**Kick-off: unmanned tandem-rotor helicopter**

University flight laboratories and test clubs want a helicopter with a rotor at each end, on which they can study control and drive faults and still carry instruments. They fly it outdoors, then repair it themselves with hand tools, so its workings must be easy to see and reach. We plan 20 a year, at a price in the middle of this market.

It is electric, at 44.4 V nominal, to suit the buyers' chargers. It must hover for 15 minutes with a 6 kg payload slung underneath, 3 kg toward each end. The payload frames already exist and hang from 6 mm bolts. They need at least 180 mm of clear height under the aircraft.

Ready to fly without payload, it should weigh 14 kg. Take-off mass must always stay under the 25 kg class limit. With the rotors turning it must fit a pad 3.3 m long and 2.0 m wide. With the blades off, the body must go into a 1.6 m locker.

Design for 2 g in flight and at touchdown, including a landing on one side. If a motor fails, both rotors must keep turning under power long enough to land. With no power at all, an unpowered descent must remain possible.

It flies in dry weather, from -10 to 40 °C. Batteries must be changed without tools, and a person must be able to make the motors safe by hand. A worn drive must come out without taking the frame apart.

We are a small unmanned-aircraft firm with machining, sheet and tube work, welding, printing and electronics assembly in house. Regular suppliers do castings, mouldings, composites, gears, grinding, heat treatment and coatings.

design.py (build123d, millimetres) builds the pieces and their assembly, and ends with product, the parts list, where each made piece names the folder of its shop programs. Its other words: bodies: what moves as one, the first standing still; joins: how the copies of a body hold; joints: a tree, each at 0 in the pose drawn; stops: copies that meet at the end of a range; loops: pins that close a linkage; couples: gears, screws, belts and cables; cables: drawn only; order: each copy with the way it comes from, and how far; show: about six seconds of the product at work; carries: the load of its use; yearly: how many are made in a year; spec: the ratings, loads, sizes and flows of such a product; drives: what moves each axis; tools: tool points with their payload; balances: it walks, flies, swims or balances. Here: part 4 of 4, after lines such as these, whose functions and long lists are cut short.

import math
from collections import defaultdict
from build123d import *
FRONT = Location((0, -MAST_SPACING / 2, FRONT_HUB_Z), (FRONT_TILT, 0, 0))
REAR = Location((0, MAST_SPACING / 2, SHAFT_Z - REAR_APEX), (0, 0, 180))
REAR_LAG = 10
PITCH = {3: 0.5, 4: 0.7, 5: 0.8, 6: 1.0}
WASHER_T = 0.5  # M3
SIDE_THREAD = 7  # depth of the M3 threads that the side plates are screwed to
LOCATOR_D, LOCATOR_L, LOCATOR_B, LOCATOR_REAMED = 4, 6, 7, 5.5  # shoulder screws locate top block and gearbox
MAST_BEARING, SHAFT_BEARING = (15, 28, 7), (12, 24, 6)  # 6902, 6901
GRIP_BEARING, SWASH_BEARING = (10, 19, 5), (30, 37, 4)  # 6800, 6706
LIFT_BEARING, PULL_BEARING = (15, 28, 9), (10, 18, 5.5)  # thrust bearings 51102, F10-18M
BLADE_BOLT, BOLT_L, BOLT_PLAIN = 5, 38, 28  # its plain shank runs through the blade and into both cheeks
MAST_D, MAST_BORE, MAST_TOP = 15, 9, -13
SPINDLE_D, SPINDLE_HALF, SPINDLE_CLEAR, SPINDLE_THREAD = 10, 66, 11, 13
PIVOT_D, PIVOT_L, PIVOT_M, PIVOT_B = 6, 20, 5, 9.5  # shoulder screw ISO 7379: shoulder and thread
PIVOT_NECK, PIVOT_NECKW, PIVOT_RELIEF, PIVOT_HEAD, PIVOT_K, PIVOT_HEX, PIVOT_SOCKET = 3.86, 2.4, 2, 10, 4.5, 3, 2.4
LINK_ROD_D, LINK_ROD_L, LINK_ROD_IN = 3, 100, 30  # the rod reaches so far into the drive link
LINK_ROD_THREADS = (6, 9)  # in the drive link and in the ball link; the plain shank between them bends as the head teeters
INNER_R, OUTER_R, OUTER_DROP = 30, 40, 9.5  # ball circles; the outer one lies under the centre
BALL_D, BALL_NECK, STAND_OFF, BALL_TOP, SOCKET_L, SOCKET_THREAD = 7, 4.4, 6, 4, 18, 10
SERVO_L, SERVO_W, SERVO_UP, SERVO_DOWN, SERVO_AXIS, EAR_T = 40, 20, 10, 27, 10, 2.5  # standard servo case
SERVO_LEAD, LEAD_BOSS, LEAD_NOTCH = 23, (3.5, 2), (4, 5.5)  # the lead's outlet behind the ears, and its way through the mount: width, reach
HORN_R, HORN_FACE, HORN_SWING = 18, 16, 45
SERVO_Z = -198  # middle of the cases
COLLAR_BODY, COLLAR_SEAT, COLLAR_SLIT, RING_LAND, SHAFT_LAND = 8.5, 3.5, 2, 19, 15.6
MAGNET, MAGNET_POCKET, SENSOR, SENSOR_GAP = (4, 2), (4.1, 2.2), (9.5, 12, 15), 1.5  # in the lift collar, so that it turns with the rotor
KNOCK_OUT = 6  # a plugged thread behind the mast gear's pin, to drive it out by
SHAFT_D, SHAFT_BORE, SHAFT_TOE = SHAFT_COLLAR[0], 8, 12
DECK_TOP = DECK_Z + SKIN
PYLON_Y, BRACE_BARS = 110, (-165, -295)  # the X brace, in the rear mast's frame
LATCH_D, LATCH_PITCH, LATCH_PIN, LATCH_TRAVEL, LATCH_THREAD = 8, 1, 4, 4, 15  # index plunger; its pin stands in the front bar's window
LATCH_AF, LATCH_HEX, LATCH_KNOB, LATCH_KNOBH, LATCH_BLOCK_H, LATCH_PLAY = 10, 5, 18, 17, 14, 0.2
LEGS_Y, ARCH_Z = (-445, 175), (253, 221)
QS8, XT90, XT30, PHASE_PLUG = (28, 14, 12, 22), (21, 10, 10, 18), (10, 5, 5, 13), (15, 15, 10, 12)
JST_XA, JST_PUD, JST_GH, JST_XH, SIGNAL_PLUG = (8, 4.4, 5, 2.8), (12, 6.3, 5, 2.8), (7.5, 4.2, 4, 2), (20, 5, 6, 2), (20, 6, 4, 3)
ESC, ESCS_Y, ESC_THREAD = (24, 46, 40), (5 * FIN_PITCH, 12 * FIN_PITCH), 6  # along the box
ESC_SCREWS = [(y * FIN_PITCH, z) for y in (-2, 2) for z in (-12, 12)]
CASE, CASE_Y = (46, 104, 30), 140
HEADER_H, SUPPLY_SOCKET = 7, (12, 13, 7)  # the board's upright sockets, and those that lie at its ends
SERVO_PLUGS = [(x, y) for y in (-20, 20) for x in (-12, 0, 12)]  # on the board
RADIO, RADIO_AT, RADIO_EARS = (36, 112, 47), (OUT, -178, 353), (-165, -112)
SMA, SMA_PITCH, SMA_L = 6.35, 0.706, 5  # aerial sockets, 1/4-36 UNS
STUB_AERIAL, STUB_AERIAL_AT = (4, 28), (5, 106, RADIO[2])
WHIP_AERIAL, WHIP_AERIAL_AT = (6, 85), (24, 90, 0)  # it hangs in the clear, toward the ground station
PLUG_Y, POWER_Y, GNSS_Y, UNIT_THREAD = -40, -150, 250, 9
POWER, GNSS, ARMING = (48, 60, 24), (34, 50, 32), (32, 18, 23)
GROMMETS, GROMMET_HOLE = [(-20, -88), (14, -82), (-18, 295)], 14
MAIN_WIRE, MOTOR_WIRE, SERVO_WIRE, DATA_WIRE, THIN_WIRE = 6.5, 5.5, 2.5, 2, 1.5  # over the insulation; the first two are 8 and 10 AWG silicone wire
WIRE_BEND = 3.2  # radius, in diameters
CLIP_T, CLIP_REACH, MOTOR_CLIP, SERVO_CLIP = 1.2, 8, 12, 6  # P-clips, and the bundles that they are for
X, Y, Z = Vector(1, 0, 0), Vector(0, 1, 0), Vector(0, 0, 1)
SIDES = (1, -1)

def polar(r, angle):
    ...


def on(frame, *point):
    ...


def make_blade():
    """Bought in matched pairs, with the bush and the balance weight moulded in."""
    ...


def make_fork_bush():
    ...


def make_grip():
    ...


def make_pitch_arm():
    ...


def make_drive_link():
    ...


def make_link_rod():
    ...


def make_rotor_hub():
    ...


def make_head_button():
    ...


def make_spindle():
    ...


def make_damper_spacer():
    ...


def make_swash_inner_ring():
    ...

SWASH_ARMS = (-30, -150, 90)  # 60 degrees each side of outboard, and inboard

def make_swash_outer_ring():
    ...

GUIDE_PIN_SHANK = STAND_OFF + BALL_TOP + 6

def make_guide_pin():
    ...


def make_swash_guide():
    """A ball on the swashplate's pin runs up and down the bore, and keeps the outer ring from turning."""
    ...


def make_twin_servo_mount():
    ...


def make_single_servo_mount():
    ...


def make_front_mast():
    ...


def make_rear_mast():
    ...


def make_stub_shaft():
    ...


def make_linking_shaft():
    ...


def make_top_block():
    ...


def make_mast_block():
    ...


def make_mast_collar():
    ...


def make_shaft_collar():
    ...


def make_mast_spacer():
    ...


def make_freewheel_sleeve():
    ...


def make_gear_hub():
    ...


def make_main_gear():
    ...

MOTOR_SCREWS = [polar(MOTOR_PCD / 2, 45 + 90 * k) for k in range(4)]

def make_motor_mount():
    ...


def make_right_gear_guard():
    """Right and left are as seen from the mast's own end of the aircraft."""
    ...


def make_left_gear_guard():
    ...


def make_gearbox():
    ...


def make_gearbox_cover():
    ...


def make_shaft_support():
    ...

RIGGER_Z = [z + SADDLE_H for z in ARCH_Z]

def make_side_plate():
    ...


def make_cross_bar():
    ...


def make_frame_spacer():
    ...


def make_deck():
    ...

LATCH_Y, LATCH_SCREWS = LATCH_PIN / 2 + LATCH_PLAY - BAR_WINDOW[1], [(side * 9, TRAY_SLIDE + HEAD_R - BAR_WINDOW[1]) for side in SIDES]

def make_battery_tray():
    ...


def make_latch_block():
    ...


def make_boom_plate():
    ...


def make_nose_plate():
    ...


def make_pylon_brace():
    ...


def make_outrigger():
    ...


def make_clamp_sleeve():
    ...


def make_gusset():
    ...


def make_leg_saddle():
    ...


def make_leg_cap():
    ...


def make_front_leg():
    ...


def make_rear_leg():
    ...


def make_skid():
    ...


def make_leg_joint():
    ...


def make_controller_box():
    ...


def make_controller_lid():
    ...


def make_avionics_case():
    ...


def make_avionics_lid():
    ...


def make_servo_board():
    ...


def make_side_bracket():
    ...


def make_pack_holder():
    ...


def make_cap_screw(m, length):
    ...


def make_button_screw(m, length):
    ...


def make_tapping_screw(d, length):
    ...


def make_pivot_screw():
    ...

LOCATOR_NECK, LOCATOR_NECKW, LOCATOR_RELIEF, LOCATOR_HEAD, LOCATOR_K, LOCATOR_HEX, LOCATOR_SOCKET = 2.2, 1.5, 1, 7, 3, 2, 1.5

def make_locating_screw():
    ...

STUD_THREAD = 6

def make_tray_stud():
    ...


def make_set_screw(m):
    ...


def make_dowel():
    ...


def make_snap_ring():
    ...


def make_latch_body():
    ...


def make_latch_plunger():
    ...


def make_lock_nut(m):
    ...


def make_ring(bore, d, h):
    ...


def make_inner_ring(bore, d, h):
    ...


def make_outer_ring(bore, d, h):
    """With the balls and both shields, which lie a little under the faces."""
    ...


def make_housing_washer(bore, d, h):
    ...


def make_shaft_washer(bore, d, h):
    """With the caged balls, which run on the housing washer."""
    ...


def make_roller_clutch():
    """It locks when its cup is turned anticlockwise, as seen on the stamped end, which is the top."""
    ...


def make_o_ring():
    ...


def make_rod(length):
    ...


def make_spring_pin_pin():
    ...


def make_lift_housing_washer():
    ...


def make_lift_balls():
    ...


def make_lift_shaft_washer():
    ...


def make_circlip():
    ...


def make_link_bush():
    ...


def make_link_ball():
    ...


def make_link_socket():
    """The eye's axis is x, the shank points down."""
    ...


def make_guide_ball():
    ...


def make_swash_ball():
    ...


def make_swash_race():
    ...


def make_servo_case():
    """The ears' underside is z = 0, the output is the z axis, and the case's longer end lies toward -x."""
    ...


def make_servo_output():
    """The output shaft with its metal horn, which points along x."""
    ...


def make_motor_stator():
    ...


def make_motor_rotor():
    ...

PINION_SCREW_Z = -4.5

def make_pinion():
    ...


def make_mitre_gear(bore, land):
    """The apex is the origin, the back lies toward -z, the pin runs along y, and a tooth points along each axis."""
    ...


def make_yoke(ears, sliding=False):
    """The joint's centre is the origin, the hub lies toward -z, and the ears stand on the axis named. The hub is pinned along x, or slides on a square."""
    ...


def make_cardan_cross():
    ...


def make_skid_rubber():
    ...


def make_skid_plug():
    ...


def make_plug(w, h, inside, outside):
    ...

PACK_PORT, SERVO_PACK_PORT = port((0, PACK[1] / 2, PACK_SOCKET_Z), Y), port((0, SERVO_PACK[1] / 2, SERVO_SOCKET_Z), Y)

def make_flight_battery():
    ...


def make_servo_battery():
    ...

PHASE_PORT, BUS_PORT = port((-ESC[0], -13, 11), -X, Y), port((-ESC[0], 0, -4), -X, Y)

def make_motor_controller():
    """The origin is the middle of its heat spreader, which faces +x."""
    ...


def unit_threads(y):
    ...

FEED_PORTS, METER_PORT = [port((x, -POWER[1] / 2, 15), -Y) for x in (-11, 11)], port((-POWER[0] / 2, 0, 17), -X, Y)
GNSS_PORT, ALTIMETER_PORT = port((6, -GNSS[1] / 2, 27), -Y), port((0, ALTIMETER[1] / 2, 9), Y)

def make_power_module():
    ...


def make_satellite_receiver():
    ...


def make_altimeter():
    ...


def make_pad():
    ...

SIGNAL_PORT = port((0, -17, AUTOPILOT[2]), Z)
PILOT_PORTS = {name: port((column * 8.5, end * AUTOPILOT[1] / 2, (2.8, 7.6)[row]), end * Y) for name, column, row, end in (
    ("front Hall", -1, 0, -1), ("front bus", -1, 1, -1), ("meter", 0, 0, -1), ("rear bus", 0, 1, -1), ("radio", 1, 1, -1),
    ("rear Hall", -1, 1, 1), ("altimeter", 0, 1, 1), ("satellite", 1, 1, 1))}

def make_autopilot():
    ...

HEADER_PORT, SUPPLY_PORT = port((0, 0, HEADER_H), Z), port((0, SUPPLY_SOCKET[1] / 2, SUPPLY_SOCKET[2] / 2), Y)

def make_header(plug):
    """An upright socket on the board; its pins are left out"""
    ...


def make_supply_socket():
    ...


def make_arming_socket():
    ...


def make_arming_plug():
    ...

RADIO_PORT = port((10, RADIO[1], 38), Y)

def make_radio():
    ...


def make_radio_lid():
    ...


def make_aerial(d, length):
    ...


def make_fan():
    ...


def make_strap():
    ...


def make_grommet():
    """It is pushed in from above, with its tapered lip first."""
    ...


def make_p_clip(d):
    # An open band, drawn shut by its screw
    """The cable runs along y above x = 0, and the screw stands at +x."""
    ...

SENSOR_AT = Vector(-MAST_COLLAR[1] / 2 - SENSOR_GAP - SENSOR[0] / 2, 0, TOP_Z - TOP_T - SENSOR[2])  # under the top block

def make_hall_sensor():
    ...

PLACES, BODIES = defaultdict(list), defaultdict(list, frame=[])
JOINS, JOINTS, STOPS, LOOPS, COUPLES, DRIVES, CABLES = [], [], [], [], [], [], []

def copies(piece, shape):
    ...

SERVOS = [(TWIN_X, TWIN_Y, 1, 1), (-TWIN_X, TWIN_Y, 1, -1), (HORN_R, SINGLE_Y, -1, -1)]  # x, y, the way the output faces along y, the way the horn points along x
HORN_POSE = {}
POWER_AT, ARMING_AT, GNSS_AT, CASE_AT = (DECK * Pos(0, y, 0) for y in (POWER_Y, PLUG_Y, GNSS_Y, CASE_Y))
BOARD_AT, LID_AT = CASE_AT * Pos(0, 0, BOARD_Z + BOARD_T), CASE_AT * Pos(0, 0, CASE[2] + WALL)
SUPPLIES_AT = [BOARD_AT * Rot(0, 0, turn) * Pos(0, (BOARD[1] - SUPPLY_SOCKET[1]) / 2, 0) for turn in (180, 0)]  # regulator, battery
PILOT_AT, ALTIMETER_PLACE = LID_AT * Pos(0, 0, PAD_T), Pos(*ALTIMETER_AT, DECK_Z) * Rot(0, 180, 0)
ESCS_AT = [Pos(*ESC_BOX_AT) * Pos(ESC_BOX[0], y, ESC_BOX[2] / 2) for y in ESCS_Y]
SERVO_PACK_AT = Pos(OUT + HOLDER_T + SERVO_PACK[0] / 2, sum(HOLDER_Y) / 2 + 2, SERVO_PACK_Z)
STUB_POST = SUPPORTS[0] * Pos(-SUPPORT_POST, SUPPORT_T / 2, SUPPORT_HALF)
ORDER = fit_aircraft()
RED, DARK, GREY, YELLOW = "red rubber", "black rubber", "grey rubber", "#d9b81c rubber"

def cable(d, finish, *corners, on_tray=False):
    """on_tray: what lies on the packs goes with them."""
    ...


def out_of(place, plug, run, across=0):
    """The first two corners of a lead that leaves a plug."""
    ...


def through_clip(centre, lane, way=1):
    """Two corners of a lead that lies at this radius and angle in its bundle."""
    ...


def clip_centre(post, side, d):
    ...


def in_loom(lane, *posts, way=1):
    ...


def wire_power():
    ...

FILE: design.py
def wire_signals():
    notch = on(BOARD_AT, 0, 0, HEADER_H + JST_XA[3]).Z + WIRE_BEND * SERVO_WIRE
    front, back, under = CASE_Y - CASE[1] / 2, CASE_Y + CASE[1] / 2, -232
    gates = clip_centre(STUB_POST, -1, SERVO_CLIP), REAR * Pos(23.5, PYLON_Y, under - 1) * Rot(0, 0, 180)  # where the leads leave each pylon

    def to_board(x, y):
        return out_of(BOARD_AT * Pos(x, y, 0) * HEADER_PORT, JST_XA, WIRE_BEND * SERVO_WIRE)[::-1]

    def to_pilot(name):
        return out_of(PILOT_AT * PILOT_PORTS[name], JST_GH, 42 if PILOT_PORTS[name].position.Y < 0 else 30)[::-1]

    def from_pylon(hand, lane):
        if hand > 0:
            return through_clip(gates[0], lane) + in_loom(lane, 0, 1, 2)
        leaving, clip = through_clip(gates[1], lane, -1), in_loom(lane, 3, way=-1)
        return [leaving[0], leaving[1] - Y * 14, clip[0] + Y * 60, clip[1] - Y * 70]

    for frame, hand, plugs in ((FRONT, 1, SERVO_PLUGS[:3]), (REAR, -1, SERVO_PLUGS[3:])):
        for k, ((x, y, faces, outward), (plug_x, plug_y)) in enumerate(zip(SERVOS, plugs)):
            y = y - faces * SERVO_LEAD
            way = [(x, y, SERVO_Z - SERVO_L / 2 - LEAD_BOSS[1]), (x, y, under)]
            if k < 2:
                way += [(outward * 36, y + 16, under), (outward * 36, 58, under)] + [(-hand * 27, 78, under - 2)] * (outward == hand)
            else:
                way += [(-hand * 27, 90, under)] * (hand > 0)
            way = [on(frame, *p) for p in way] + from_pylon(hand, (1.7, 95 * (2 - k)))
            way += [(plug_x, front - 18, notch)] if hand > 0 else [(-30 + 3.5 * k, back + 22 + 3 * k, notch), (plug_x, back + 10, notch)]
            cable(SERVO_WIRE, DARK, *way, *to_board(plug_x, plug_y))
        start = SENSOR_AT + (0, SENSOR[1] / 2, SENSOR[2] / 2)
        way = [on(frame, *p) for p in (start, start + Y * 24, (-15, 54, -190), (-15, 76, -190), (-15, 76, under - 5), (-hand * 27, 92, under - 5))] + from_pylon(hand, (2.2, 275))
        cable(THIN_WIRE, GREY, *way, *([] if hand > 0 else [(-27, back + 26, notch + 12)]), *to_pilot("front Hall" if hand > 0 else "rear Hall"))
    for side, finish in zip(SIDES, (DARK, RED)):
        x, low = -3 + 1.5 * side, DECK_TOP + 4
        cable(SERVO_WIRE, finish, (x, POWER_Y + POWER[1] / 2, low), (x, -72 + side, low), (x - 22, -52 + side, low), *in_loom((4.6, -55 + 18 * side), 2),
              *out_of(SUPPLIES_AT[0] * SUPPLY_PORT, XT30, 14, -2.5 * side)[::-1])
        cable(SERVO_WIRE, finish, *out_of(SERVO_PACK_AT * SERVO_PACK_PORT, XT30, 13 - 2 * side, -2.5 * side), *out_of(SUPPLIES_AT[1] * SUPPLY_PORT, XT30, 10 - 2 * side, 2.5 * side)[::-1])
        start, top = out_of(PILOT_AT * SIGNAL_PORT, SIGNAL_PLUG, WIRE_BEND * SERVO_WIRE, 4.2 * side)  # six signals, two voltages, and the autopilot's supply
        cable(SERVO_WIRE, GREY, start, top, (top.X, front - 10, top.Z), (top.X, front - 10, notch), *to_board(top.X, 0))
    for name, controller, lane, (x, dy) in zip(("front bus", "rear bus"), ESCS_AT, ((4, 85), (4, 50)), ((-27, 28), (-24, 12))):
        start, turn = out_of(controller * BUS_PORT, JST_GH, 39)
        cable(DATA_WIRE, GREY, start, turn, (x, start.Y + dy, start.Z), *in_loom(lane, 1, 2), *to_pilot(name))
    cable(DATA_WIRE, GREY, *out_of(POWER_AT * METER_PORT, JST_GH, WIRE_BEND * DATA_WIRE), *in_loom((4.6, 20), 2), *to_pilot("meter"))
    start, turn = out_of(Pos(*RADIO_AT) * RADIO_PORT, JST_GH, 40)
    cable(DATA_WIRE, GREY, start, turn, (-22, turn.Y + 4, turn.Z), *in_loom((4.6, -8), 2), *to_pilot("radio"))
    cable(DATA_WIRE, DARK, *out_of(GNSS_AT * GNSS_PORT, JST_GH, 6), *to_pilot("satellite"))
    (x, y), (start, turn) = GROMMETS[2], out_of(ALTIMETER_PLACE * ALTIMETER_PORT, JST_GH, 20)
    cable(DATA_WIRE, DARK, start, turn, (x, y, turn.Z), (x, y, DECK_TOP + 14), (x - 4, y - 22, DECK_TOP + 20), (x - 3, back + 28, notch + 14), *to_pilot("altimeter"))


wire_power()
wire_signals()


def servos_to(front, rear):
    return {f"{end} servo {k + 1}": angle - HORN_POSE[f"{end} servo {k + 1}"] for end, angles in (("front", front), ("rear", rear)) for k, angle in enumerate(angles)}


def made(name, material, finish, **more):
    return {name: {"folder": name.lower().replace(" ", "_"), "material": material, "finish": finish, **more}}


def bought(what, material, finish, grams, **more):
    return {"bought": what, "material": material, "finish": finish, "grams": grams, **more}


def thread(d, start, end, male=False, pitch=None):
    return {"male": male, "d": d, "pitch": pitch or PITCH[d], "from": start, "to": end}


SHEET, NYLON = ("aluminium 6061-T6", "#26282a anodised"), ("PA12", "black plastic")
BLACK, BRIGHT = ("aluminium 6061-T6", "black anodised"), ("aluminium 7075-T6", "polished aluminium")
SHAFTING, TUBING = ("hardened shaft steel", "ground steel"), ("aluminium 6061-T6", "aluminium")
CARDAN_JOINT = "universal joint DIN 808, 25 x 56, one hub bored 12 and one square 10, needle bearings, 22 N m"
MOTOR = "brushless outrunner motor 4025, 370 KV, 44.4 V, 2 kW, 1.35 N m, shaft 6, with 10 AWG wires"
LATCH = "index plunger M8x1, pin 4, travel 4, no rest position"
RADIO_SET = "telemetry and control radio, 868 MHz and 2.4 GHz, 7.4 V, 4 W"

if __name__ == "__main__":
    assembly = Compound(children=[
        *copies("Side plate", make_side_plate()),  # Side plate
        *copies("Deck", make_deck()),  # Deck
        *copies("Battery tray", make_battery_tray()),  # Battery tray
        *copies("Latch block", make_latch_block()),  # Latch block
        *copies("Boom plate", make_boom_plate()),  # Boom plate
        *copies("Nose plate", make_nose_plate()),  # Nose plate
        *copies("Pylon brace", make_pylon_brace()),  # Pylon brace
        *copies("Cross bar", make_cross_bar()),  # Cross bar
        *copies("Frame spacer", make_frame_spacer()),  # Frame spacer
        *copies("Top block", make_top_block()),  # Top block
        *copies("Mast block", make_mast_block()),  # Mast block
        *copies("Gearbox", make_gearbox()),  # Gearbox
        *copies("Gearbox cover", make_gearbox_cover()),  # Gearbox cover
        *copies("Shaft support", make_shaft_support()),  # Shaft support
        *copies("Motor mount", make_motor_mount()),  # Motor mount
        *copies("Twin servo mount", make_twin_servo_mount()),  # Twin servo mount
        *copies("Single servo mount", make_single_servo_mount()),  # Single servo mount
        *copies("Swash guide", make_swash_guide()),  # Swash guide
        *copies("Front mast", make_front_mast()),  # Front mast
        *copies("Rear mast", make_rear_mast()),  # Rear mast
        *copies("Stub shaft", make_stub_shaft()),  # Stub shaft
        *copies("Linking shaft", make_linking_shaft()),  # Linking shaft
        *copies("Mast collar", make_mast_collar()),  # Mast collar
        *copies("Shaft collar", make_shaft_collar()),  # Shaft collar
        *copies("Mast spacer", make_mast_spacer()),  # Mast spacer
        *copies("Freewheel sleeve", make_freewheel_sleeve()),  # Freewheel sleeve
        *copies("Gear hub", make_gear_hub()),  # Gear hub
        *copies("Main gear", make_main_gear()),  # Main gear
        *copies("Right gear guard", make_right_gear_guard()),  # Right gear guard
        *copies("Left gear guard", make_left_gear_guard()),  # Left gear guard
        *copies("Swash inner ring", make_swash_inner_ring()),  # Swash inner ring
        *copies("Swash outer ring", make_swash_outer_ring()),  # Swash outer ring
        *copies("Guide pin", make_guide_pin()),  # Guide pin
        *copies("Rotor hub", make_rotor_hub()),  # Rotor hub
        *copies("Head button", make_head_button()),  # Head button
        *copies("Spindle", make_spindle()),  # Spindle
        *copies("Damper spacer", make_damper_spacer()),  # Damper spacer
        *copies("Grip", make_grip()),  # Grip
        *copies("Pitch arm", make_pitch_arm()),  # Pitch arm
        *copies("Drive link", make_drive_link()),  # Drive link
        *copies("Blade", make_blade()),  # Blade
        *copies("Fork bush", make_fork_bush()),  # Fork bush
        *copies("Outrigger", make_outrigger()),  # Outrigger
        *copies("Clamp sleeve", make_clamp_sleeve()),  # Clamp sleeve
        *copies("Gusset", make_gusset()),  # Gusset
        *copies("Leg saddle", make_leg_saddle()),  # Leg saddle
        *copies("Leg cap", make_leg_cap()),  # Leg cap
        *copies("Front leg", make_front_leg()),  # Front leg
        *copies("Rear leg", make_rear_leg()),  # Rear leg
        *copies("Skid", make_skid()),  # Skid
        *copies("Leg joint", make_leg_joint()),  # Leg joint
        *copies("Controller box", make_controller_box()),  # Controller box
        *copies("Controller lid", make_controller_lid()),  # Controller lid
        *copies("Avionics case", make_avionics_case()),  # Avionics case
        *copies("Avionics lid", make_avionics_lid()),  # Avionics lid
        *copies("Servo board", make_servo_board()),  # Servo board
        *copies("Side bracket", make_side_bracket()),  # Side bracket
        *copies("Pack holder", make_pack_holder()),  # Pack holder
        *copies("Mast bearing inner ring", make_inner_ring(*MAST_BEARING)),  # Mast bearing inner ring
        *copies("Mast bearing outer ring", make_outer_ring(*MAST_BEARING)),  # Mast bearing outer ring
        *copies("Shaft bearing inner ring", make_inner_ring(*SHAFT_BEARING)),  # Shaft bearing inner ring
        *copies("Shaft bearing outer ring", make_outer_ring(*SHAFT_BEARING)),  # Shaft bearing outer ring
        *copies("Grip bearing inner ring", make_inner_ring(*GRIP_BEARING)),  # Grip bearing inner ring
        *copies("Grip bearing outer ring", make_outer_ring(*GRIP_BEARING)),  # Grip bearing outer ring
        *copies("Swash bearing inner ring", make_inner_ring(*SWASH_BEARING)),  # Swash bearing inner ring
        *copies("Swash bearing outer ring", make_outer_ring(*SWASH_BEARING)),  # Swash bearing outer ring
        *copies("Lift bearing race", make_lift_housing_washer()),  # Lift bearing race
        *copies("Lift bearing cage", make_lift_balls()),  # Lift bearing cage
        *copies("Lift bearing washer", make_lift_shaft_washer()),  # Lift bearing washer
        *copies("Grip thrust race", make_housing_washer(*PULL_BEARING)),  # Grip thrust race
        *copies("Grip thrust cage", make_shaft_washer(*PULL_BEARING)),  # Grip thrust cage
        *copies("Swash ball", make_swash_ball()),  # Swash ball
        *copies("Swash race", make_swash_race()),  # Swash race
        *copies("Roller clutch", make_roller_clutch()),  # Roller clutch
        *copies("Pinion", make_pinion()),  # Pinion
        *copies("Mast mitre gear", make_mitre_gear(MAST_D, RING_LAND)),  # Mast mitre gear
        *copies("Shaft mitre gear", make_mitre_gear(SHAFT_D, SHAFT_LAND)),  # Shaft mitre gear
        *copies("Driving yoke", make_yoke("x", sliding=True)),  # Driving yoke
        *copies("Cardan cross", make_cardan_cross()),  # Cardan cross
        *copies("Driven yoke", make_yoke("y")),  # Driven yoke
        *copies("Motor stator", make_motor_stator()),  # Motor stator
        *copies("Motor rotor", make_motor_rotor()),  # Motor rotor
        *copies("Servo case", make_servo_case()),  # Servo case
        *copies("Servo output", make_servo_output()),  # Servo output
        *copies("Ball link socket", make_link_socket()),  # Ball link socket
        *copies("Ball link ball", make_link_ball()),  # Ball link ball
        *copies("Guide ball", make_guide_ball()),  # Guide ball
        *copies("Link bush", make_link_bush()),  # Link bush
        *copies("Pivot screw", make_pivot_screw()),  # Pivot screw
        *copies("Locating screw", make_locating_screw()),  # Locating screw
        *copies("Tray stud", make_tray_stud()),  # Tray stud
        *copies("Latch body", make_latch_body()),  # Latch body
        *copies("Latch plunger", make_latch_plunger()),  # Latch plunger
        *copies("Link rod", make_link_rod()),  # Link rod
        *copies("Servo rod", make_rod(64)),  # Servo rod
        *copies("Damper ring", make_o_ring()),  # Damper ring
        *copies("Shim", make_ring(SPINDLE_D, 16, 0.5)),  # Shim
        *copies("Washer M3", make_ring(3.2, 7, WASHER_T)),  # Washer M3
        *copies("Washer M6", make_ring(6.4, 12, 1.6)),  # Washer M6
        *copies("Spring pin", make_spring_pin_pin()),  # Spring pin
        *copies("Circlip", make_circlip()),  # Circlip
        *copies("Snap ring", make_snap_ring()),  # Snap ring
        *copies("Dowel pin", make_dowel()),  # Dowel pin
        *copies("Magnet", make_ring(0, *MAGNET)),  # Magnet
        *copies("Skid rubber", make_skid_rubber()),  # Skid rubber
        *copies("Skid plug", make_skid_plug()),  # Skid plug
        *copies("Flight battery", make_flight_battery()),  # Flight battery
        *copies("Battery plug", make_plug(*QS8)),  # Battery plug
        *copies("Battery strap", make_strap()),  # Battery strap
        *copies("Servo battery", make_servo_battery()),  # Servo battery
        *copies("Motor controller", make_motor_controller()),  # Motor controller
        *copies("Fan", make_fan()),  # Fan
        *copies("Power module", make_power_module()),  # Power module
        *copies("Satellite receiver", make_satellite_receiver()),  # Satellite receiver
        *copies("Arming socket", make_arming_socket()),  # Arming socket
        *copies("Arming plug", make_arming_plug()),  # Arming plug
        *copies("Autopilot", make_autopilot()),  # Autopilot
        *copies("Signal plug", make_plug(*SIGNAL_PLUG)),  # Signal plug
        *copies("Data plug", make_plug(*JST_GH)),  # Data plug
        *copies("Feed plug", make_plug(*XT90)),  # Feed plug
        *copies("Phase plug", make_plug(*PHASE_PLUG)),  # Phase plug
        *copies("Supply socket", make_supply_socket()),  # Supply socket
        *copies("Supply plug", make_plug(*XT30)),  # Supply plug
        *copies("Servo socket", make_header(JST_XA)),  # Servo socket
        *copies("Servo plug", make_plug(*JST_XA)),  # Servo plug
        *copies("Link socket", make_header(JST_PUD)),  # Link socket
        *copies("Link plug", make_plug(*JST_PUD)),  # Link plug
        *copies("Damping pad", make_pad()),  # Damping pad
        *copies("Radio", make_radio()),  # Radio
        *copies("Radio lid", make_radio_lid()),  # Radio lid
        *copies("Stub aerial", make_aerial(*STUB_AERIAL)),  # Stub aerial
        *copies("Whip aerial", make_aerial(*WHIP_AERIAL)),  # Whip aerial
        *copies("Laser altimeter", make_altimeter()),  # Laser altimeter
        *copies("Hall sensor", make_hall_sensor()),  # Hall sensor
        *copies("Grommet", make_grommet()),  # Grommet
        *copies("Cable clip 12", make_p_clip(12)),  # Cable clip 12
        *copies("Cable clip 10", make_p_clip(10)),  # Cable clip 10
        *copies("Cable clip 6", make_p_clip(6)),  # Cable clip 6
        *copies("Cap screw M3x8", make_cap_screw(3, 8)),  # Cap screw M3x8
        *copies("Cap screw M3x10", make_cap_screw(3, 10)),  # Cap screw M3x10
        *copies("Patch screw M3x10", make_cap_screw(3, 10)),  # Patch screw M3x10
        *copies("Cap screw M3x12", make_cap_screw(3, 12)),  # Cap screw M3x12
        *copies("Cap screw M3x16", make_cap_screw(3, 16)),  # Cap screw M3x16
        *copies("Cap screw M3x20", make_cap_screw(3, 20)),  # Cap screw M3x20
        *copies("Cap screw M4x10", make_cap_screw(4, 10)),  # Cap screw M4x10
        *copies("Cap screw M4x30", make_cap_screw(4, 30)),  # Cap screw M4x30
        *copies("Blade bolt", make_cap_screw(BLADE_BOLT, BOLT_L)),  # Blade bolt
        *copies("Cap screw M6x12", make_cap_screw(6, 12)),  # Cap screw M6x12
        *copies("Brass screw M3x6", make_button_screw(3, 6)),  # Brass screw M3x6
        *copies("Button screw M3x6", make_button_screw(3, 6)),  # Button screw M3x6
        *copies("Button screw M3x8", make_button_screw(3, 8)),  # Button screw M3x8
        *copies("Button screw M3x10", make_button_screw(3, 10)),  # Button screw M3x10
        *copies("Button screw M4x10", make_button_screw(4, 10)),  # Button screw M4x10
        *copies("Tapping screw 2.9x9.5", make_tapping_screw(2.9, 9.5)),  # Tapping screw 2.9x9.5
        *copies("Tapping screw 2.9x6.5", make_tapping_screw(2.9, 6.5)),  # Tapping screw 2.9x6.5
        *copies("Tapping screw 2.2x6.5", make_tapping_screw(2.2, 6.5)),  # Tapping screw 2.2x6.5
        *copies("Set screw M4x4", make_set_screw(4)),  # Set screw M4x4

        *copies("Set screw M6x6", make_set_screw(KNOCK_OUT)),  # Set screw M6x6
        *copies("Lock nut M3", make_lock_nut(3)),  # Lock nut M3
        *copies("Lock nut M4", make_lock_nut(4)),  # Lock nut M4
        *copies("Lock nut M5", make_lock_nut(5)),  # Lock nut M5
    ])

product = {
    "name": "Unmanned tandem helicopter",
    "yearly": 20,
    "pieces": {
        **made("Side plate", *SHEET),
        **made("Deck", *SHEET),
        **made("Battery tray", *SHEET),
        **made("Boom plate", *SHEET),
        **made("Nose plate", *SHEET),
        **made("Pylon brace", *SHEET),
        **made("Cross bar", *BLACK),
        **made("Frame spacer", "aluminium 6061-T6", "#c8202c anodised"),
        **made("Top block", *BLACK),
        **made("Mast block", *BLACK),
        **made("Gearbox", *BLACK),
        **made("Gearbox cover", "aluminium 6061-T6", "#33383b anodised"),
        **made("Shaft support", *BLACK),
        **made("Motor mount", "aluminium 6061-T6", "aluminium"),
        **made("Twin servo mount", "aluminium 6061-T6", "#9a5f45 anodised"),
        **made("Single servo mount", *BLACK),
        **made("Swash guide", "acetal (POM)", "black plastic"),
        **made("Front mast", *SHAFTING),
        **made("Rear mast", *SHAFTING),
        **made("Stub shaft", *SHAFTING),
        **made("Linking shaft", *SHAFTING),
        **made("Mast collar", *BRIGHT),
        **made("Mast spacer", *BRIGHT),
        **made("Freewheel sleeve", "case-hardening steel 16MnCr5", "ground steel"),
        **made("Gear hub", "aluminium 7075-T6", "black anodised"),
        **made("Main gear", "acetal (POM)", "black plastic"),
        **made("Right gear guard", "polycarbonate", "clear plastic"),
        **made("Left gear guard", "polycarbonate", "clear plastic"),
        **made("Swash inner ring", "aluminium 7075-T6", "black anodised"),
        **made("Swash outer ring", "aluminium 7075-T6", "black anodised", threads=[thread(3, (*polar(OUTER_R - STAND_OFF, a), -OUTER_DROP), (*polar(OUTER_R - STAND_OFF - SIDE_THREAD, a), -OUTER_DROP)) for a in SWASH_ARMS]),
        **made("Guide pin", "stainless steel 303", "stainless steel", threads=[thread(3, (0, 0, -GUIDE_PIN_SHANK), (0, 0, 8 - GUIDE_PIN_SHANK), True)]),
        **made("Rotor hub", *BRIGHT),
        **made("Head button", *BRIGHT),
        **made("Spindle", *SHAFTING),
        **made("Damper spacer", "brass C360", "brass"),
        **made("Grip", *BRIGHT),
        **made("Pitch arm", *BRIGHT),
        **made("Drive link", *BRIGHT),
        **made("Fork bush", "stainless steel 303", "stainless steel"),
        **made("Shaft collar", *BRIGHT),
        **made("Latch block", *BLACK, threads=[thread(LATCH_D, (0, LATCH_Y, 0), (0, LATCH_Y, -LATCH_BLOCK_H), pitch=LATCH_PITCH)]),
        **made("Outrigger", "aluminium 6063-T6", "aluminium"),
        **made("Gusset", *NYLON),
        **made("Leg saddle", *BLACK),
        **made("Leg cap", *BLACK),
        **made("Front leg", *TUBING),
        **made("Rear leg", *TUBING),
        **made("Skid", *TUBING),
        **made("Leg joint", *NYLON),
        **made("Controller box", *NYLON),
        **made("Controller lid", *BLACK),
        **made("Avionics case", "PA12", "white plastic"),
        **made("Avionics lid", "PA12", "white plastic"),
        **made("Servo board", "FR4", "green"),
        **made("Side bracket", "aluminium 5052-H32", "#33332d anodised"),
        **made("Pack holder", "aluminium 5052-H32", "#9a5f45 anodised"),
        **made("Clamp sleeve", *BLACK),
        **made("Link rod", "stainless steel 17-4PH", "stainless steel", threads=[thread(LINK_ROD_D, (0, 0, 0), (0, 0, -LINK_ROD_THREADS[0]), True),
                                                                                 thread(LINK_ROD_D, (0, 0, -LINK_ROD_L), (0, 0, LINK_ROD_THREADS[1] - LINK_ROD_L), True)]),
        "Blade": bought("carbon rotor blade 800 mm, symmetric, root 14 with steel bush for a 5 mm bolt, balanced at a quarter of its chord, for 2000 rpm", "carbon laminate", "#93979a paint", 220),
        "Mast bearing inner ring": {"bought": "BEARING 6902"},
        "Mast bearing outer ring": {"bought": "BEARING 6902"},
        "Shaft bearing inner ring": {"bought": "BEARING 6901"},
        "Shaft bearing outer ring": {"bought": "BEARING 6901"},
        "Grip bearing inner ring": {"bought": "BEARING 6800"},
        "Grip bearing outer ring": {"bought": "BEARING 6800"},
        "Swash bearing inner ring": bought("thin-section ball bearing 6706-ZZ, 30 x 37 x 4", "bearing steel 100Cr6", "ground steel", 3),
        "Swash bearing outer ring": bought("thin-section ball bearing 6706-ZZ, 30 x 37 x 4", "bearing steel 100Cr6", "ground steel", 5),
        "Lift bearing race": bought("thrust ball bearing 51102, 15 x 28 x 9", "bearing steel 100Cr6", "ground steel", 8.9),
        "Lift bearing cage": bought("thrust ball bearing 51102, 15 x 28 x 9", "bearing steel 100Cr6", "bright steel", 6),
        "Lift bearing washer": bought("thrust ball bearing 51102, 15 x 28 x 9", "bearing steel 100Cr6", "ground steel", 9.1),
        "Grip thrust race": bought("thrust ball bearing F10-18M, 10 x 18 x 5.5", "bearing steel 100Cr6", "ground steel", 2),
        "Grip thrust cage": bought("thrust ball bearing F10-18M, 10 x 18 x 5.5", "bearing steel 100Cr6", "ground steel", 3.4),
        "Swash ball": bought("spherical plain bearing GE15C, bore honed to slide", "bearing steel 100Cr6", "chrome", 14),
        "Swash race": bought("spherical plain bearing GE15C, bore honed to slide", "bearing steel 100Cr6", "ground steel", 12),
        "Roller clutch": bought("drawn cup roller clutch with needle bearings HFL2026, 20 x 26 x 26, 28 N m", "bearing steel 100Cr6", "ground steel", 30),
        "Pinion": bought("motor pinion, module 1.5, 10 teeth, bore 6, hardened", "case-hardening steel 16MnCr5", "blackened steel", 25, threads=[thread(4, (7, 0, PINION_SCREW_Z), (2.3, 0, PINION_SCREW_Z))]),
        "Mast mitre gear": bought("mitre gear, module 1.5, 24 teeth, bore 15, pin hole 4, teeth hardened", "case-hardening steel 16MnCr5", "blackened steel", 58),
        "Shaft mitre gear": bought("mitre gear, module 1.5, 24 teeth, bore 12, pin hole 4, teeth hardened", "case-hardening steel 16MnCr5", "blackened steel", 62),
        "Driving yoke": bought(CARDAN_JOINT, "case-hardening steel 16MnCr5", "steel", 58),
        "Cardan cross": bought(CARDAN_JOINT, "case-hardening steel 16MnCr5", "steel", 22),
        "Driven yoke": bought(CARDAN_JOINT, "case-hardening steel 16MnCr5", "steel", 58),
        "Motor stator": bought(MOTOR, "steel and copper", "aluminium", 215, threads=[thread(4, (x, y, 0), (x, y, 8)) for x, y in MOTOR_SCREWS]),
        "Motor rotor": bought(MOTOR, "steel", "black paint", 145),
        "Servo case": bought("brushless digital servo, standard size, steel gears, metal horn, 7.4 V, 3.2 N m, 0.12 s", "aluminium", "#161c26 plastic", 68),
        "Servo output": bought("brushless digital servo, standard size, steel gears, metal horn, 7.4 V, 3.2 N m, 0.12 s", "aluminium", "aluminium", 6, threads=[thread(3, (HORN_R, 0, HORN_FACE), (HORN_R, 0, SERVO_UP + 1.3))]),
        "Ball link socket": bought("ball link M3 with hollow ball, bore 3", "PA6-GF30", "black plastic", 0.7, threads=[thread(3, (0, 0, -SOCKET_L), (0, 0, SOCKET_THREAD - SOCKET_L))]),
        "Ball link ball": bought("ball link M3 with hollow ball, bore 3", "stainless steel", "chrome", 1.2),
        "Guide ball": bought("pivot ball 8, bore 4", "brass", "brass", 1.4),
        "Link bush": bought("flanged plain bush 6 x 8 x 6, flange 12, plastic", "filled PA6 with solid lubricant", "dark grey plastic", 0.3),
        "Pivot screw": bought("shoulder screw 6 x 20, M5, ISO 7379, 12.9", "alloy steel 12.9", "steel", 8.2, threads=[thread(PIVOT_M, (0, 0, -PIVOT_NECKW), (0, 0, -PIVOT_B), True)]),
        "Locating screw": bought("shoulder screw 4 x 6, M3, 12.9", "alloy steel 12.9", "steel", 1.7, threads=[thread(3, (0, 0, -LOCATOR_NECKW), (0, 0, -LOCATOR_B), True)]),
        "Tray stud": bought("pan head screw with shoulder DIN 923 M4 x 1.6", "stainless steel", "stainless steel", 1.9, threads=[thread(4, (0, 0, 0), (0, 0, -STUD_THREAD), True)]),
        "Latch body": bought(LATCH, "zinc steel", "zinc steel", 6, threads=[thread(LATCH_D, (0, 0, -1), (0, 0, -LATCH_THREAD), True, LATCH_PITCH)]),
        "Latch plunger": bought(LATCH, "steel pin, blackened, with a pa6 knob", "black", 6),
        "Servo rod": {"bought": "ROD M3x64"},
        "Damper ring": {"bought": "ORING 10x2.5"},
        "Shim": bought("shim ring 10 x 16 x 0.5, steel, DIN 988", "steel", "steel", 0.5),
        "Washer M3": {"bought": "ISO7089 M3"},
        "Washer M6": {"bought": "ISO7089 M6"},
        "Spring pin": bought("slotted spring pin ISO 8752 4 x 24, heavy duty, 11.24 kN", "spring steel", "oiled spring steel", 1.4),
        "Circlip": bought("shaft circlip DIN 471 20 x 1.2, groove 19 x 1.3", "spring steel", "oiled spring steel", 1.3, flexible=True),
        "Snap ring": bought("round wire snap ring DIN 7993 A30, on a shaft 30, wire 2", "spring steel", "oiled spring steel", 2.21, flexible=True),
        "Dowel pin": {"bought": "ISO2338 3x8"},
        "Magnet": {"bought": "MAGNET 4x2"},
        "Skid rubber": bought("skid rubber for 16 mm tube", "rubber", "#d8261c rubber", 8),
        "Skid plug": bought("rubber end plug for round tube 16 x 1.5", "rubber", "#a5a59b rubber", 1.5),
        "Flight battery": bought("lithium polymer pack 6S, 22.2 V, 16 Ah, 15 C, with protection board and thermistor", "lithium polymer", "#20242c plastic", 1950),
        "Battery plug": bought("QS8 plug, 8 mm contacts, 150 A", "PA6 and brass", "black plastic", 20),
        "Battery strap": bought("hook-and-loop strap 20 x 400", "fabric", "black fabric", 6, flexible=True),
        "Servo battery": bought("lithium iron phosphate pack 2S, 6.6 V, 2.5 Ah, 20 C, with protection board and thermistor", "lithium iron phosphate", "#b9bcb6 plastic", 150),
        "Motor controller": bought("brushless motor controller, 12S, 80 A, torque control over CAN, with heat spreader and 5 V fan output", "aluminium", "black paint", 85,
                                   threads=[thread(3, (0, y, z), (-ESC_THREAD, y, z)) for y, z in ESC_SCREWS]),
        "Fan": bought("axial fan 30 x 30 x 10, 5 V, 0.7 W, 7 m3/h", "PBT-GF30", "black plastic", 8),
        "Power module": bought("power module 12S, 150 A, with two 60 A fuses, current sensor and fused 8 V 20 A regulator", "PA6", "black plastic", 105, threads=[thread(3, (x, y, 0), (x, y, UNIT_THREAD)) for x, y in unit_threads(POWER_Y)]),
        "Satellite receiver": bought("satellite receiver with aerial and compass, 5 V", "PA6", "#24272a plastic", 48, threads=[thread(3, (x, y, 0), (x, y, UNIT_THREAD)) for x, y in unit_threads(GNSS_Y)]),
        "Arming socket": bought("QS8 panel socket, 150 A", "PA6", "#d9ad1c plastic", 22, threads=[thread(3, (x, y, 0), (x, y, UNIT_THREAD)) for x, y in unit_threads(PLUG_Y)]),
        "Arming plug": bought("QS8-S anti-spark arming plug, 150 A", "PA6", "#e6bb22 plastic", 28),
        "Autopilot": bought("helicopter autopilot with governor, inertial unit, barometer and 5 V regulator for its sensors, 7.4 V, 3 W", "ABS", "white plastic", 32),
        "Signal plug": bought("keyed latching connector, 12 poles", "PA6 and brass", "red plastic", 1),
        "Data plug": bought("keyed latching connector JST GH, 4 poles", "PA6 and brass", "white plastic", 0.2),
        "Feed plug": bought("XT90 plug, 90 A", "PA6 and brass", "#d9ad1c plastic", 8),
        "Phase plug": bought("keyed motor plug, three 5.5 mm contacts, 90 A", "PA6 and brass", "black plastic", 9),
        "Supply socket": bought("XT30PW board socket, 15 A, 30 A peak", "PA6 and brass", "#d9ad1c plastic", 1.5),
        "Supply plug": bought("XT30 plug, 15 A, 30 A peak", "PA6 and brass", "#d9ad1c plastic", 1.5),
        "Servo socket": bought("keyed latching header JST XA, 3 poles, 3 A", "PA6 and brass", "white plastic", 0.4),
        "Servo plug": bought("keyed latching connector JST XA, 3 poles, 3 A", "PA6 and brass", "white plastic", 0.3),
        "Link socket": bought("keyed latching header JST PUD, 12 poles, 3 A", "PA6 and brass", "white plastic", 0.9),
        "Link plug": bought("keyed latching connector JST PUD, 12 poles, 3 A", "PA6 and brass", "white plastic", 0.8),
        "Damping pad": bought("self-adhesive damping foam pad 29 x 50 x 3", "foam", "grey foam", 1),
        "Radio": bought(RADIO_SET, "aluminium", "black paint", 120, threads=[thread(SMA, WHIP_AERIAL_AT, Vector(WHIP_AERIAL_AT) - Z * SMA_L, True, SMA_PITCH)]),
        "Radio lid": bought(RADIO_SET, "aluminium", "#9b9c96 paint", 20, threads=[thread(SMA, STUB_AERIAL_AT, Vector(STUB_AERIAL_AT) + Z * SMA_L, True, SMA_PITCH)]),
        "Stub aerial": bought("stub aerial 2.4 GHz, SMA", "ABS and brass", "white plastic", 3, threads=[thread(SMA, (0, 0, 0), (0, 0, SMA_L), pitch=SMA_PITCH)]),
        "Whip aerial": bought("quarter-wave aerial 868 MHz, SMA", "ABS and brass", "black plastic", 7, threads=[thread(SMA, (0, 0, 0), (0, 0, SMA_L), pitch=SMA_PITCH)]),
        "Laser altimeter": bought("laser altimeter, 5 V, 0.6 W", "ABS", "black plastic", 11),
        "Hall sensor": bought("Hall speed sensor, 5 V", "ABS", "black plastic", 2),
        "Grommet": bought("rubber grommet for a 14 mm hole, 14 x 10, 1.5 mm panel", "rubber", "black rubber", 1.1, flexible=True),
        "Cable clip 12": bought("nylon P-clip 12 mm, 10 wide, M4, black", "PA6", "black plastic", 0.95, flexible=True),
        "Cable clip 10": bought("nylon P-clip 10 mm, 10 wide, M4, black", "PA6", "black plastic", 0.85, flexible=True),
        "Cable clip 6": bought("nylon P-clip 6 mm, 10 wide, M4, black", "PA6", "black plastic", 0.65, flexible=True),
        "Cap screw M3x8": {"bought": "ISO4762 M3x8", "finish": "steel"},
        "Cap screw M3x10": {"bought": "ISO4762 M3x10", "finish": "blackened steel"},
        "Patch screw M3x10": {"bought": "ISO4762 M3x10", "finish": "steel"},  # with a nylon patch on the thread
        "Cap screw M3x12": {"bought": "ISO4762 M3x12", "finish": "blackened steel"},
        "Cap screw M3x16": {"bought": "ISO4762 M3x16", "finish": "blackened steel"},
        "Cap screw M3x20": {"bought": "ISO4762 M3x20", "finish": "blackened steel"},
        "Cap screw M4x10": {"bought": "ISO4762 M4x10", "finish": "blackened steel"},
        "Cap screw M4x30": {"bought": "ISO4762 M4x30", "finish": "blackened steel"},
        "Blade bolt": bought("rotor blade bolt M5 x 38, plain shank 28, 12.9", "alloy steel 12.9", "steel", 7.3, threads=[thread(BLADE_BOLT, (0, 0, -BOLT_PLAIN), (0, 0, -BOLT_L), True)]),
        "Cap screw M6x12": {"bought": "ISO4762 M6x12", "finish": "blackened steel"},
        "Brass screw M3x6": {"bought": "ISO7380 M3x6", "finish": "brass"},
        "Button screw M3x6": {"bought": "ISO7380 M3x6", "finish": "blackened steel"},
        "Button screw M3x8": {"bought": "ISO7380 M3x8", "finish": "blackened steel"},
        "Button screw M3x10": {"bought": "ISO7380 M3x10", "finish": "blackened steel"},
        "Button screw M4x10": {"bought": "ISO7380 M4x10", "finish": "blackened steel"},
        "Tapping screw 2.9x9.5": {"bought": "TAPPING 2.9x9.5"},
        "Tapping screw 2.9x6.5": {"bought": "TAPPING 2.9x6.5"},
        "Tapping screw 2.2x6.5": {"bought": "TAPPING 2.2x6.5"},
        "Set screw M4x4": {"bought": "ISO4026 M4x4"},
        "Set screw M6x6": {"bought": "ISO4026 M6x6"},
        "Lock nut M3": {"bought": "ISO10511 M3"},
        "Lock nut M4": {"bought": "ISO10511 M4"},
        "Lock nut M5": {"bought": "ISO7040 M5"},
    },
    "bodies": BODIES,
    "joins": JOINS,
    "joints": JOINTS,
    "stops": STOPS,
    "loops": LOOPS,
    "couples": COUPLES,
    "drives": DRIVES,
    "cables": CABLES,
    "order": ORDER,
    "tools": [{"on": f"Outrigger-{k + 1}", "at": [0, y, z], "payload_kg": 3} for k, (y, z) in enumerate(zip(LEGS_Y, RIGGER_Z))],
    "carries": [{"on": ["Outrigger-1", "Outrigger-2"], "newtons": 59}],
    "balances": True,
    "show": [
        {"move": {"rear fold 1": -REAR_LAG, "rear fold 2": -REAR_LAG, **servos_to((0, 0, 0), (0, 0, 0))}, "seconds": 0.8},
        {"move": {"front rotor": 360, **servos_to((22, 22, 22), (22, 22, 22))}, "seconds": 1.5, "steady": True},
        {"move": {"front rotor": 720, **servos_to((-14, -14, -34), (14, 14, 34))}, "seconds": 1.2, "steady": True},
        {"move": {"front rotor": 1080, **servos_to((18, -18, 0), (-18, 18, 0))}, "seconds": 1.2, "steady": True},
        {"move": {"front rotor": 1440, **servos_to((-18, 18, 0), (-18, 18, 0))}, "seconds": 1.2, "steady": True},  # yaw
    ],
    "spec": {"grams": 14000, "volts": 44.4, "run_hours": 0.25},
}
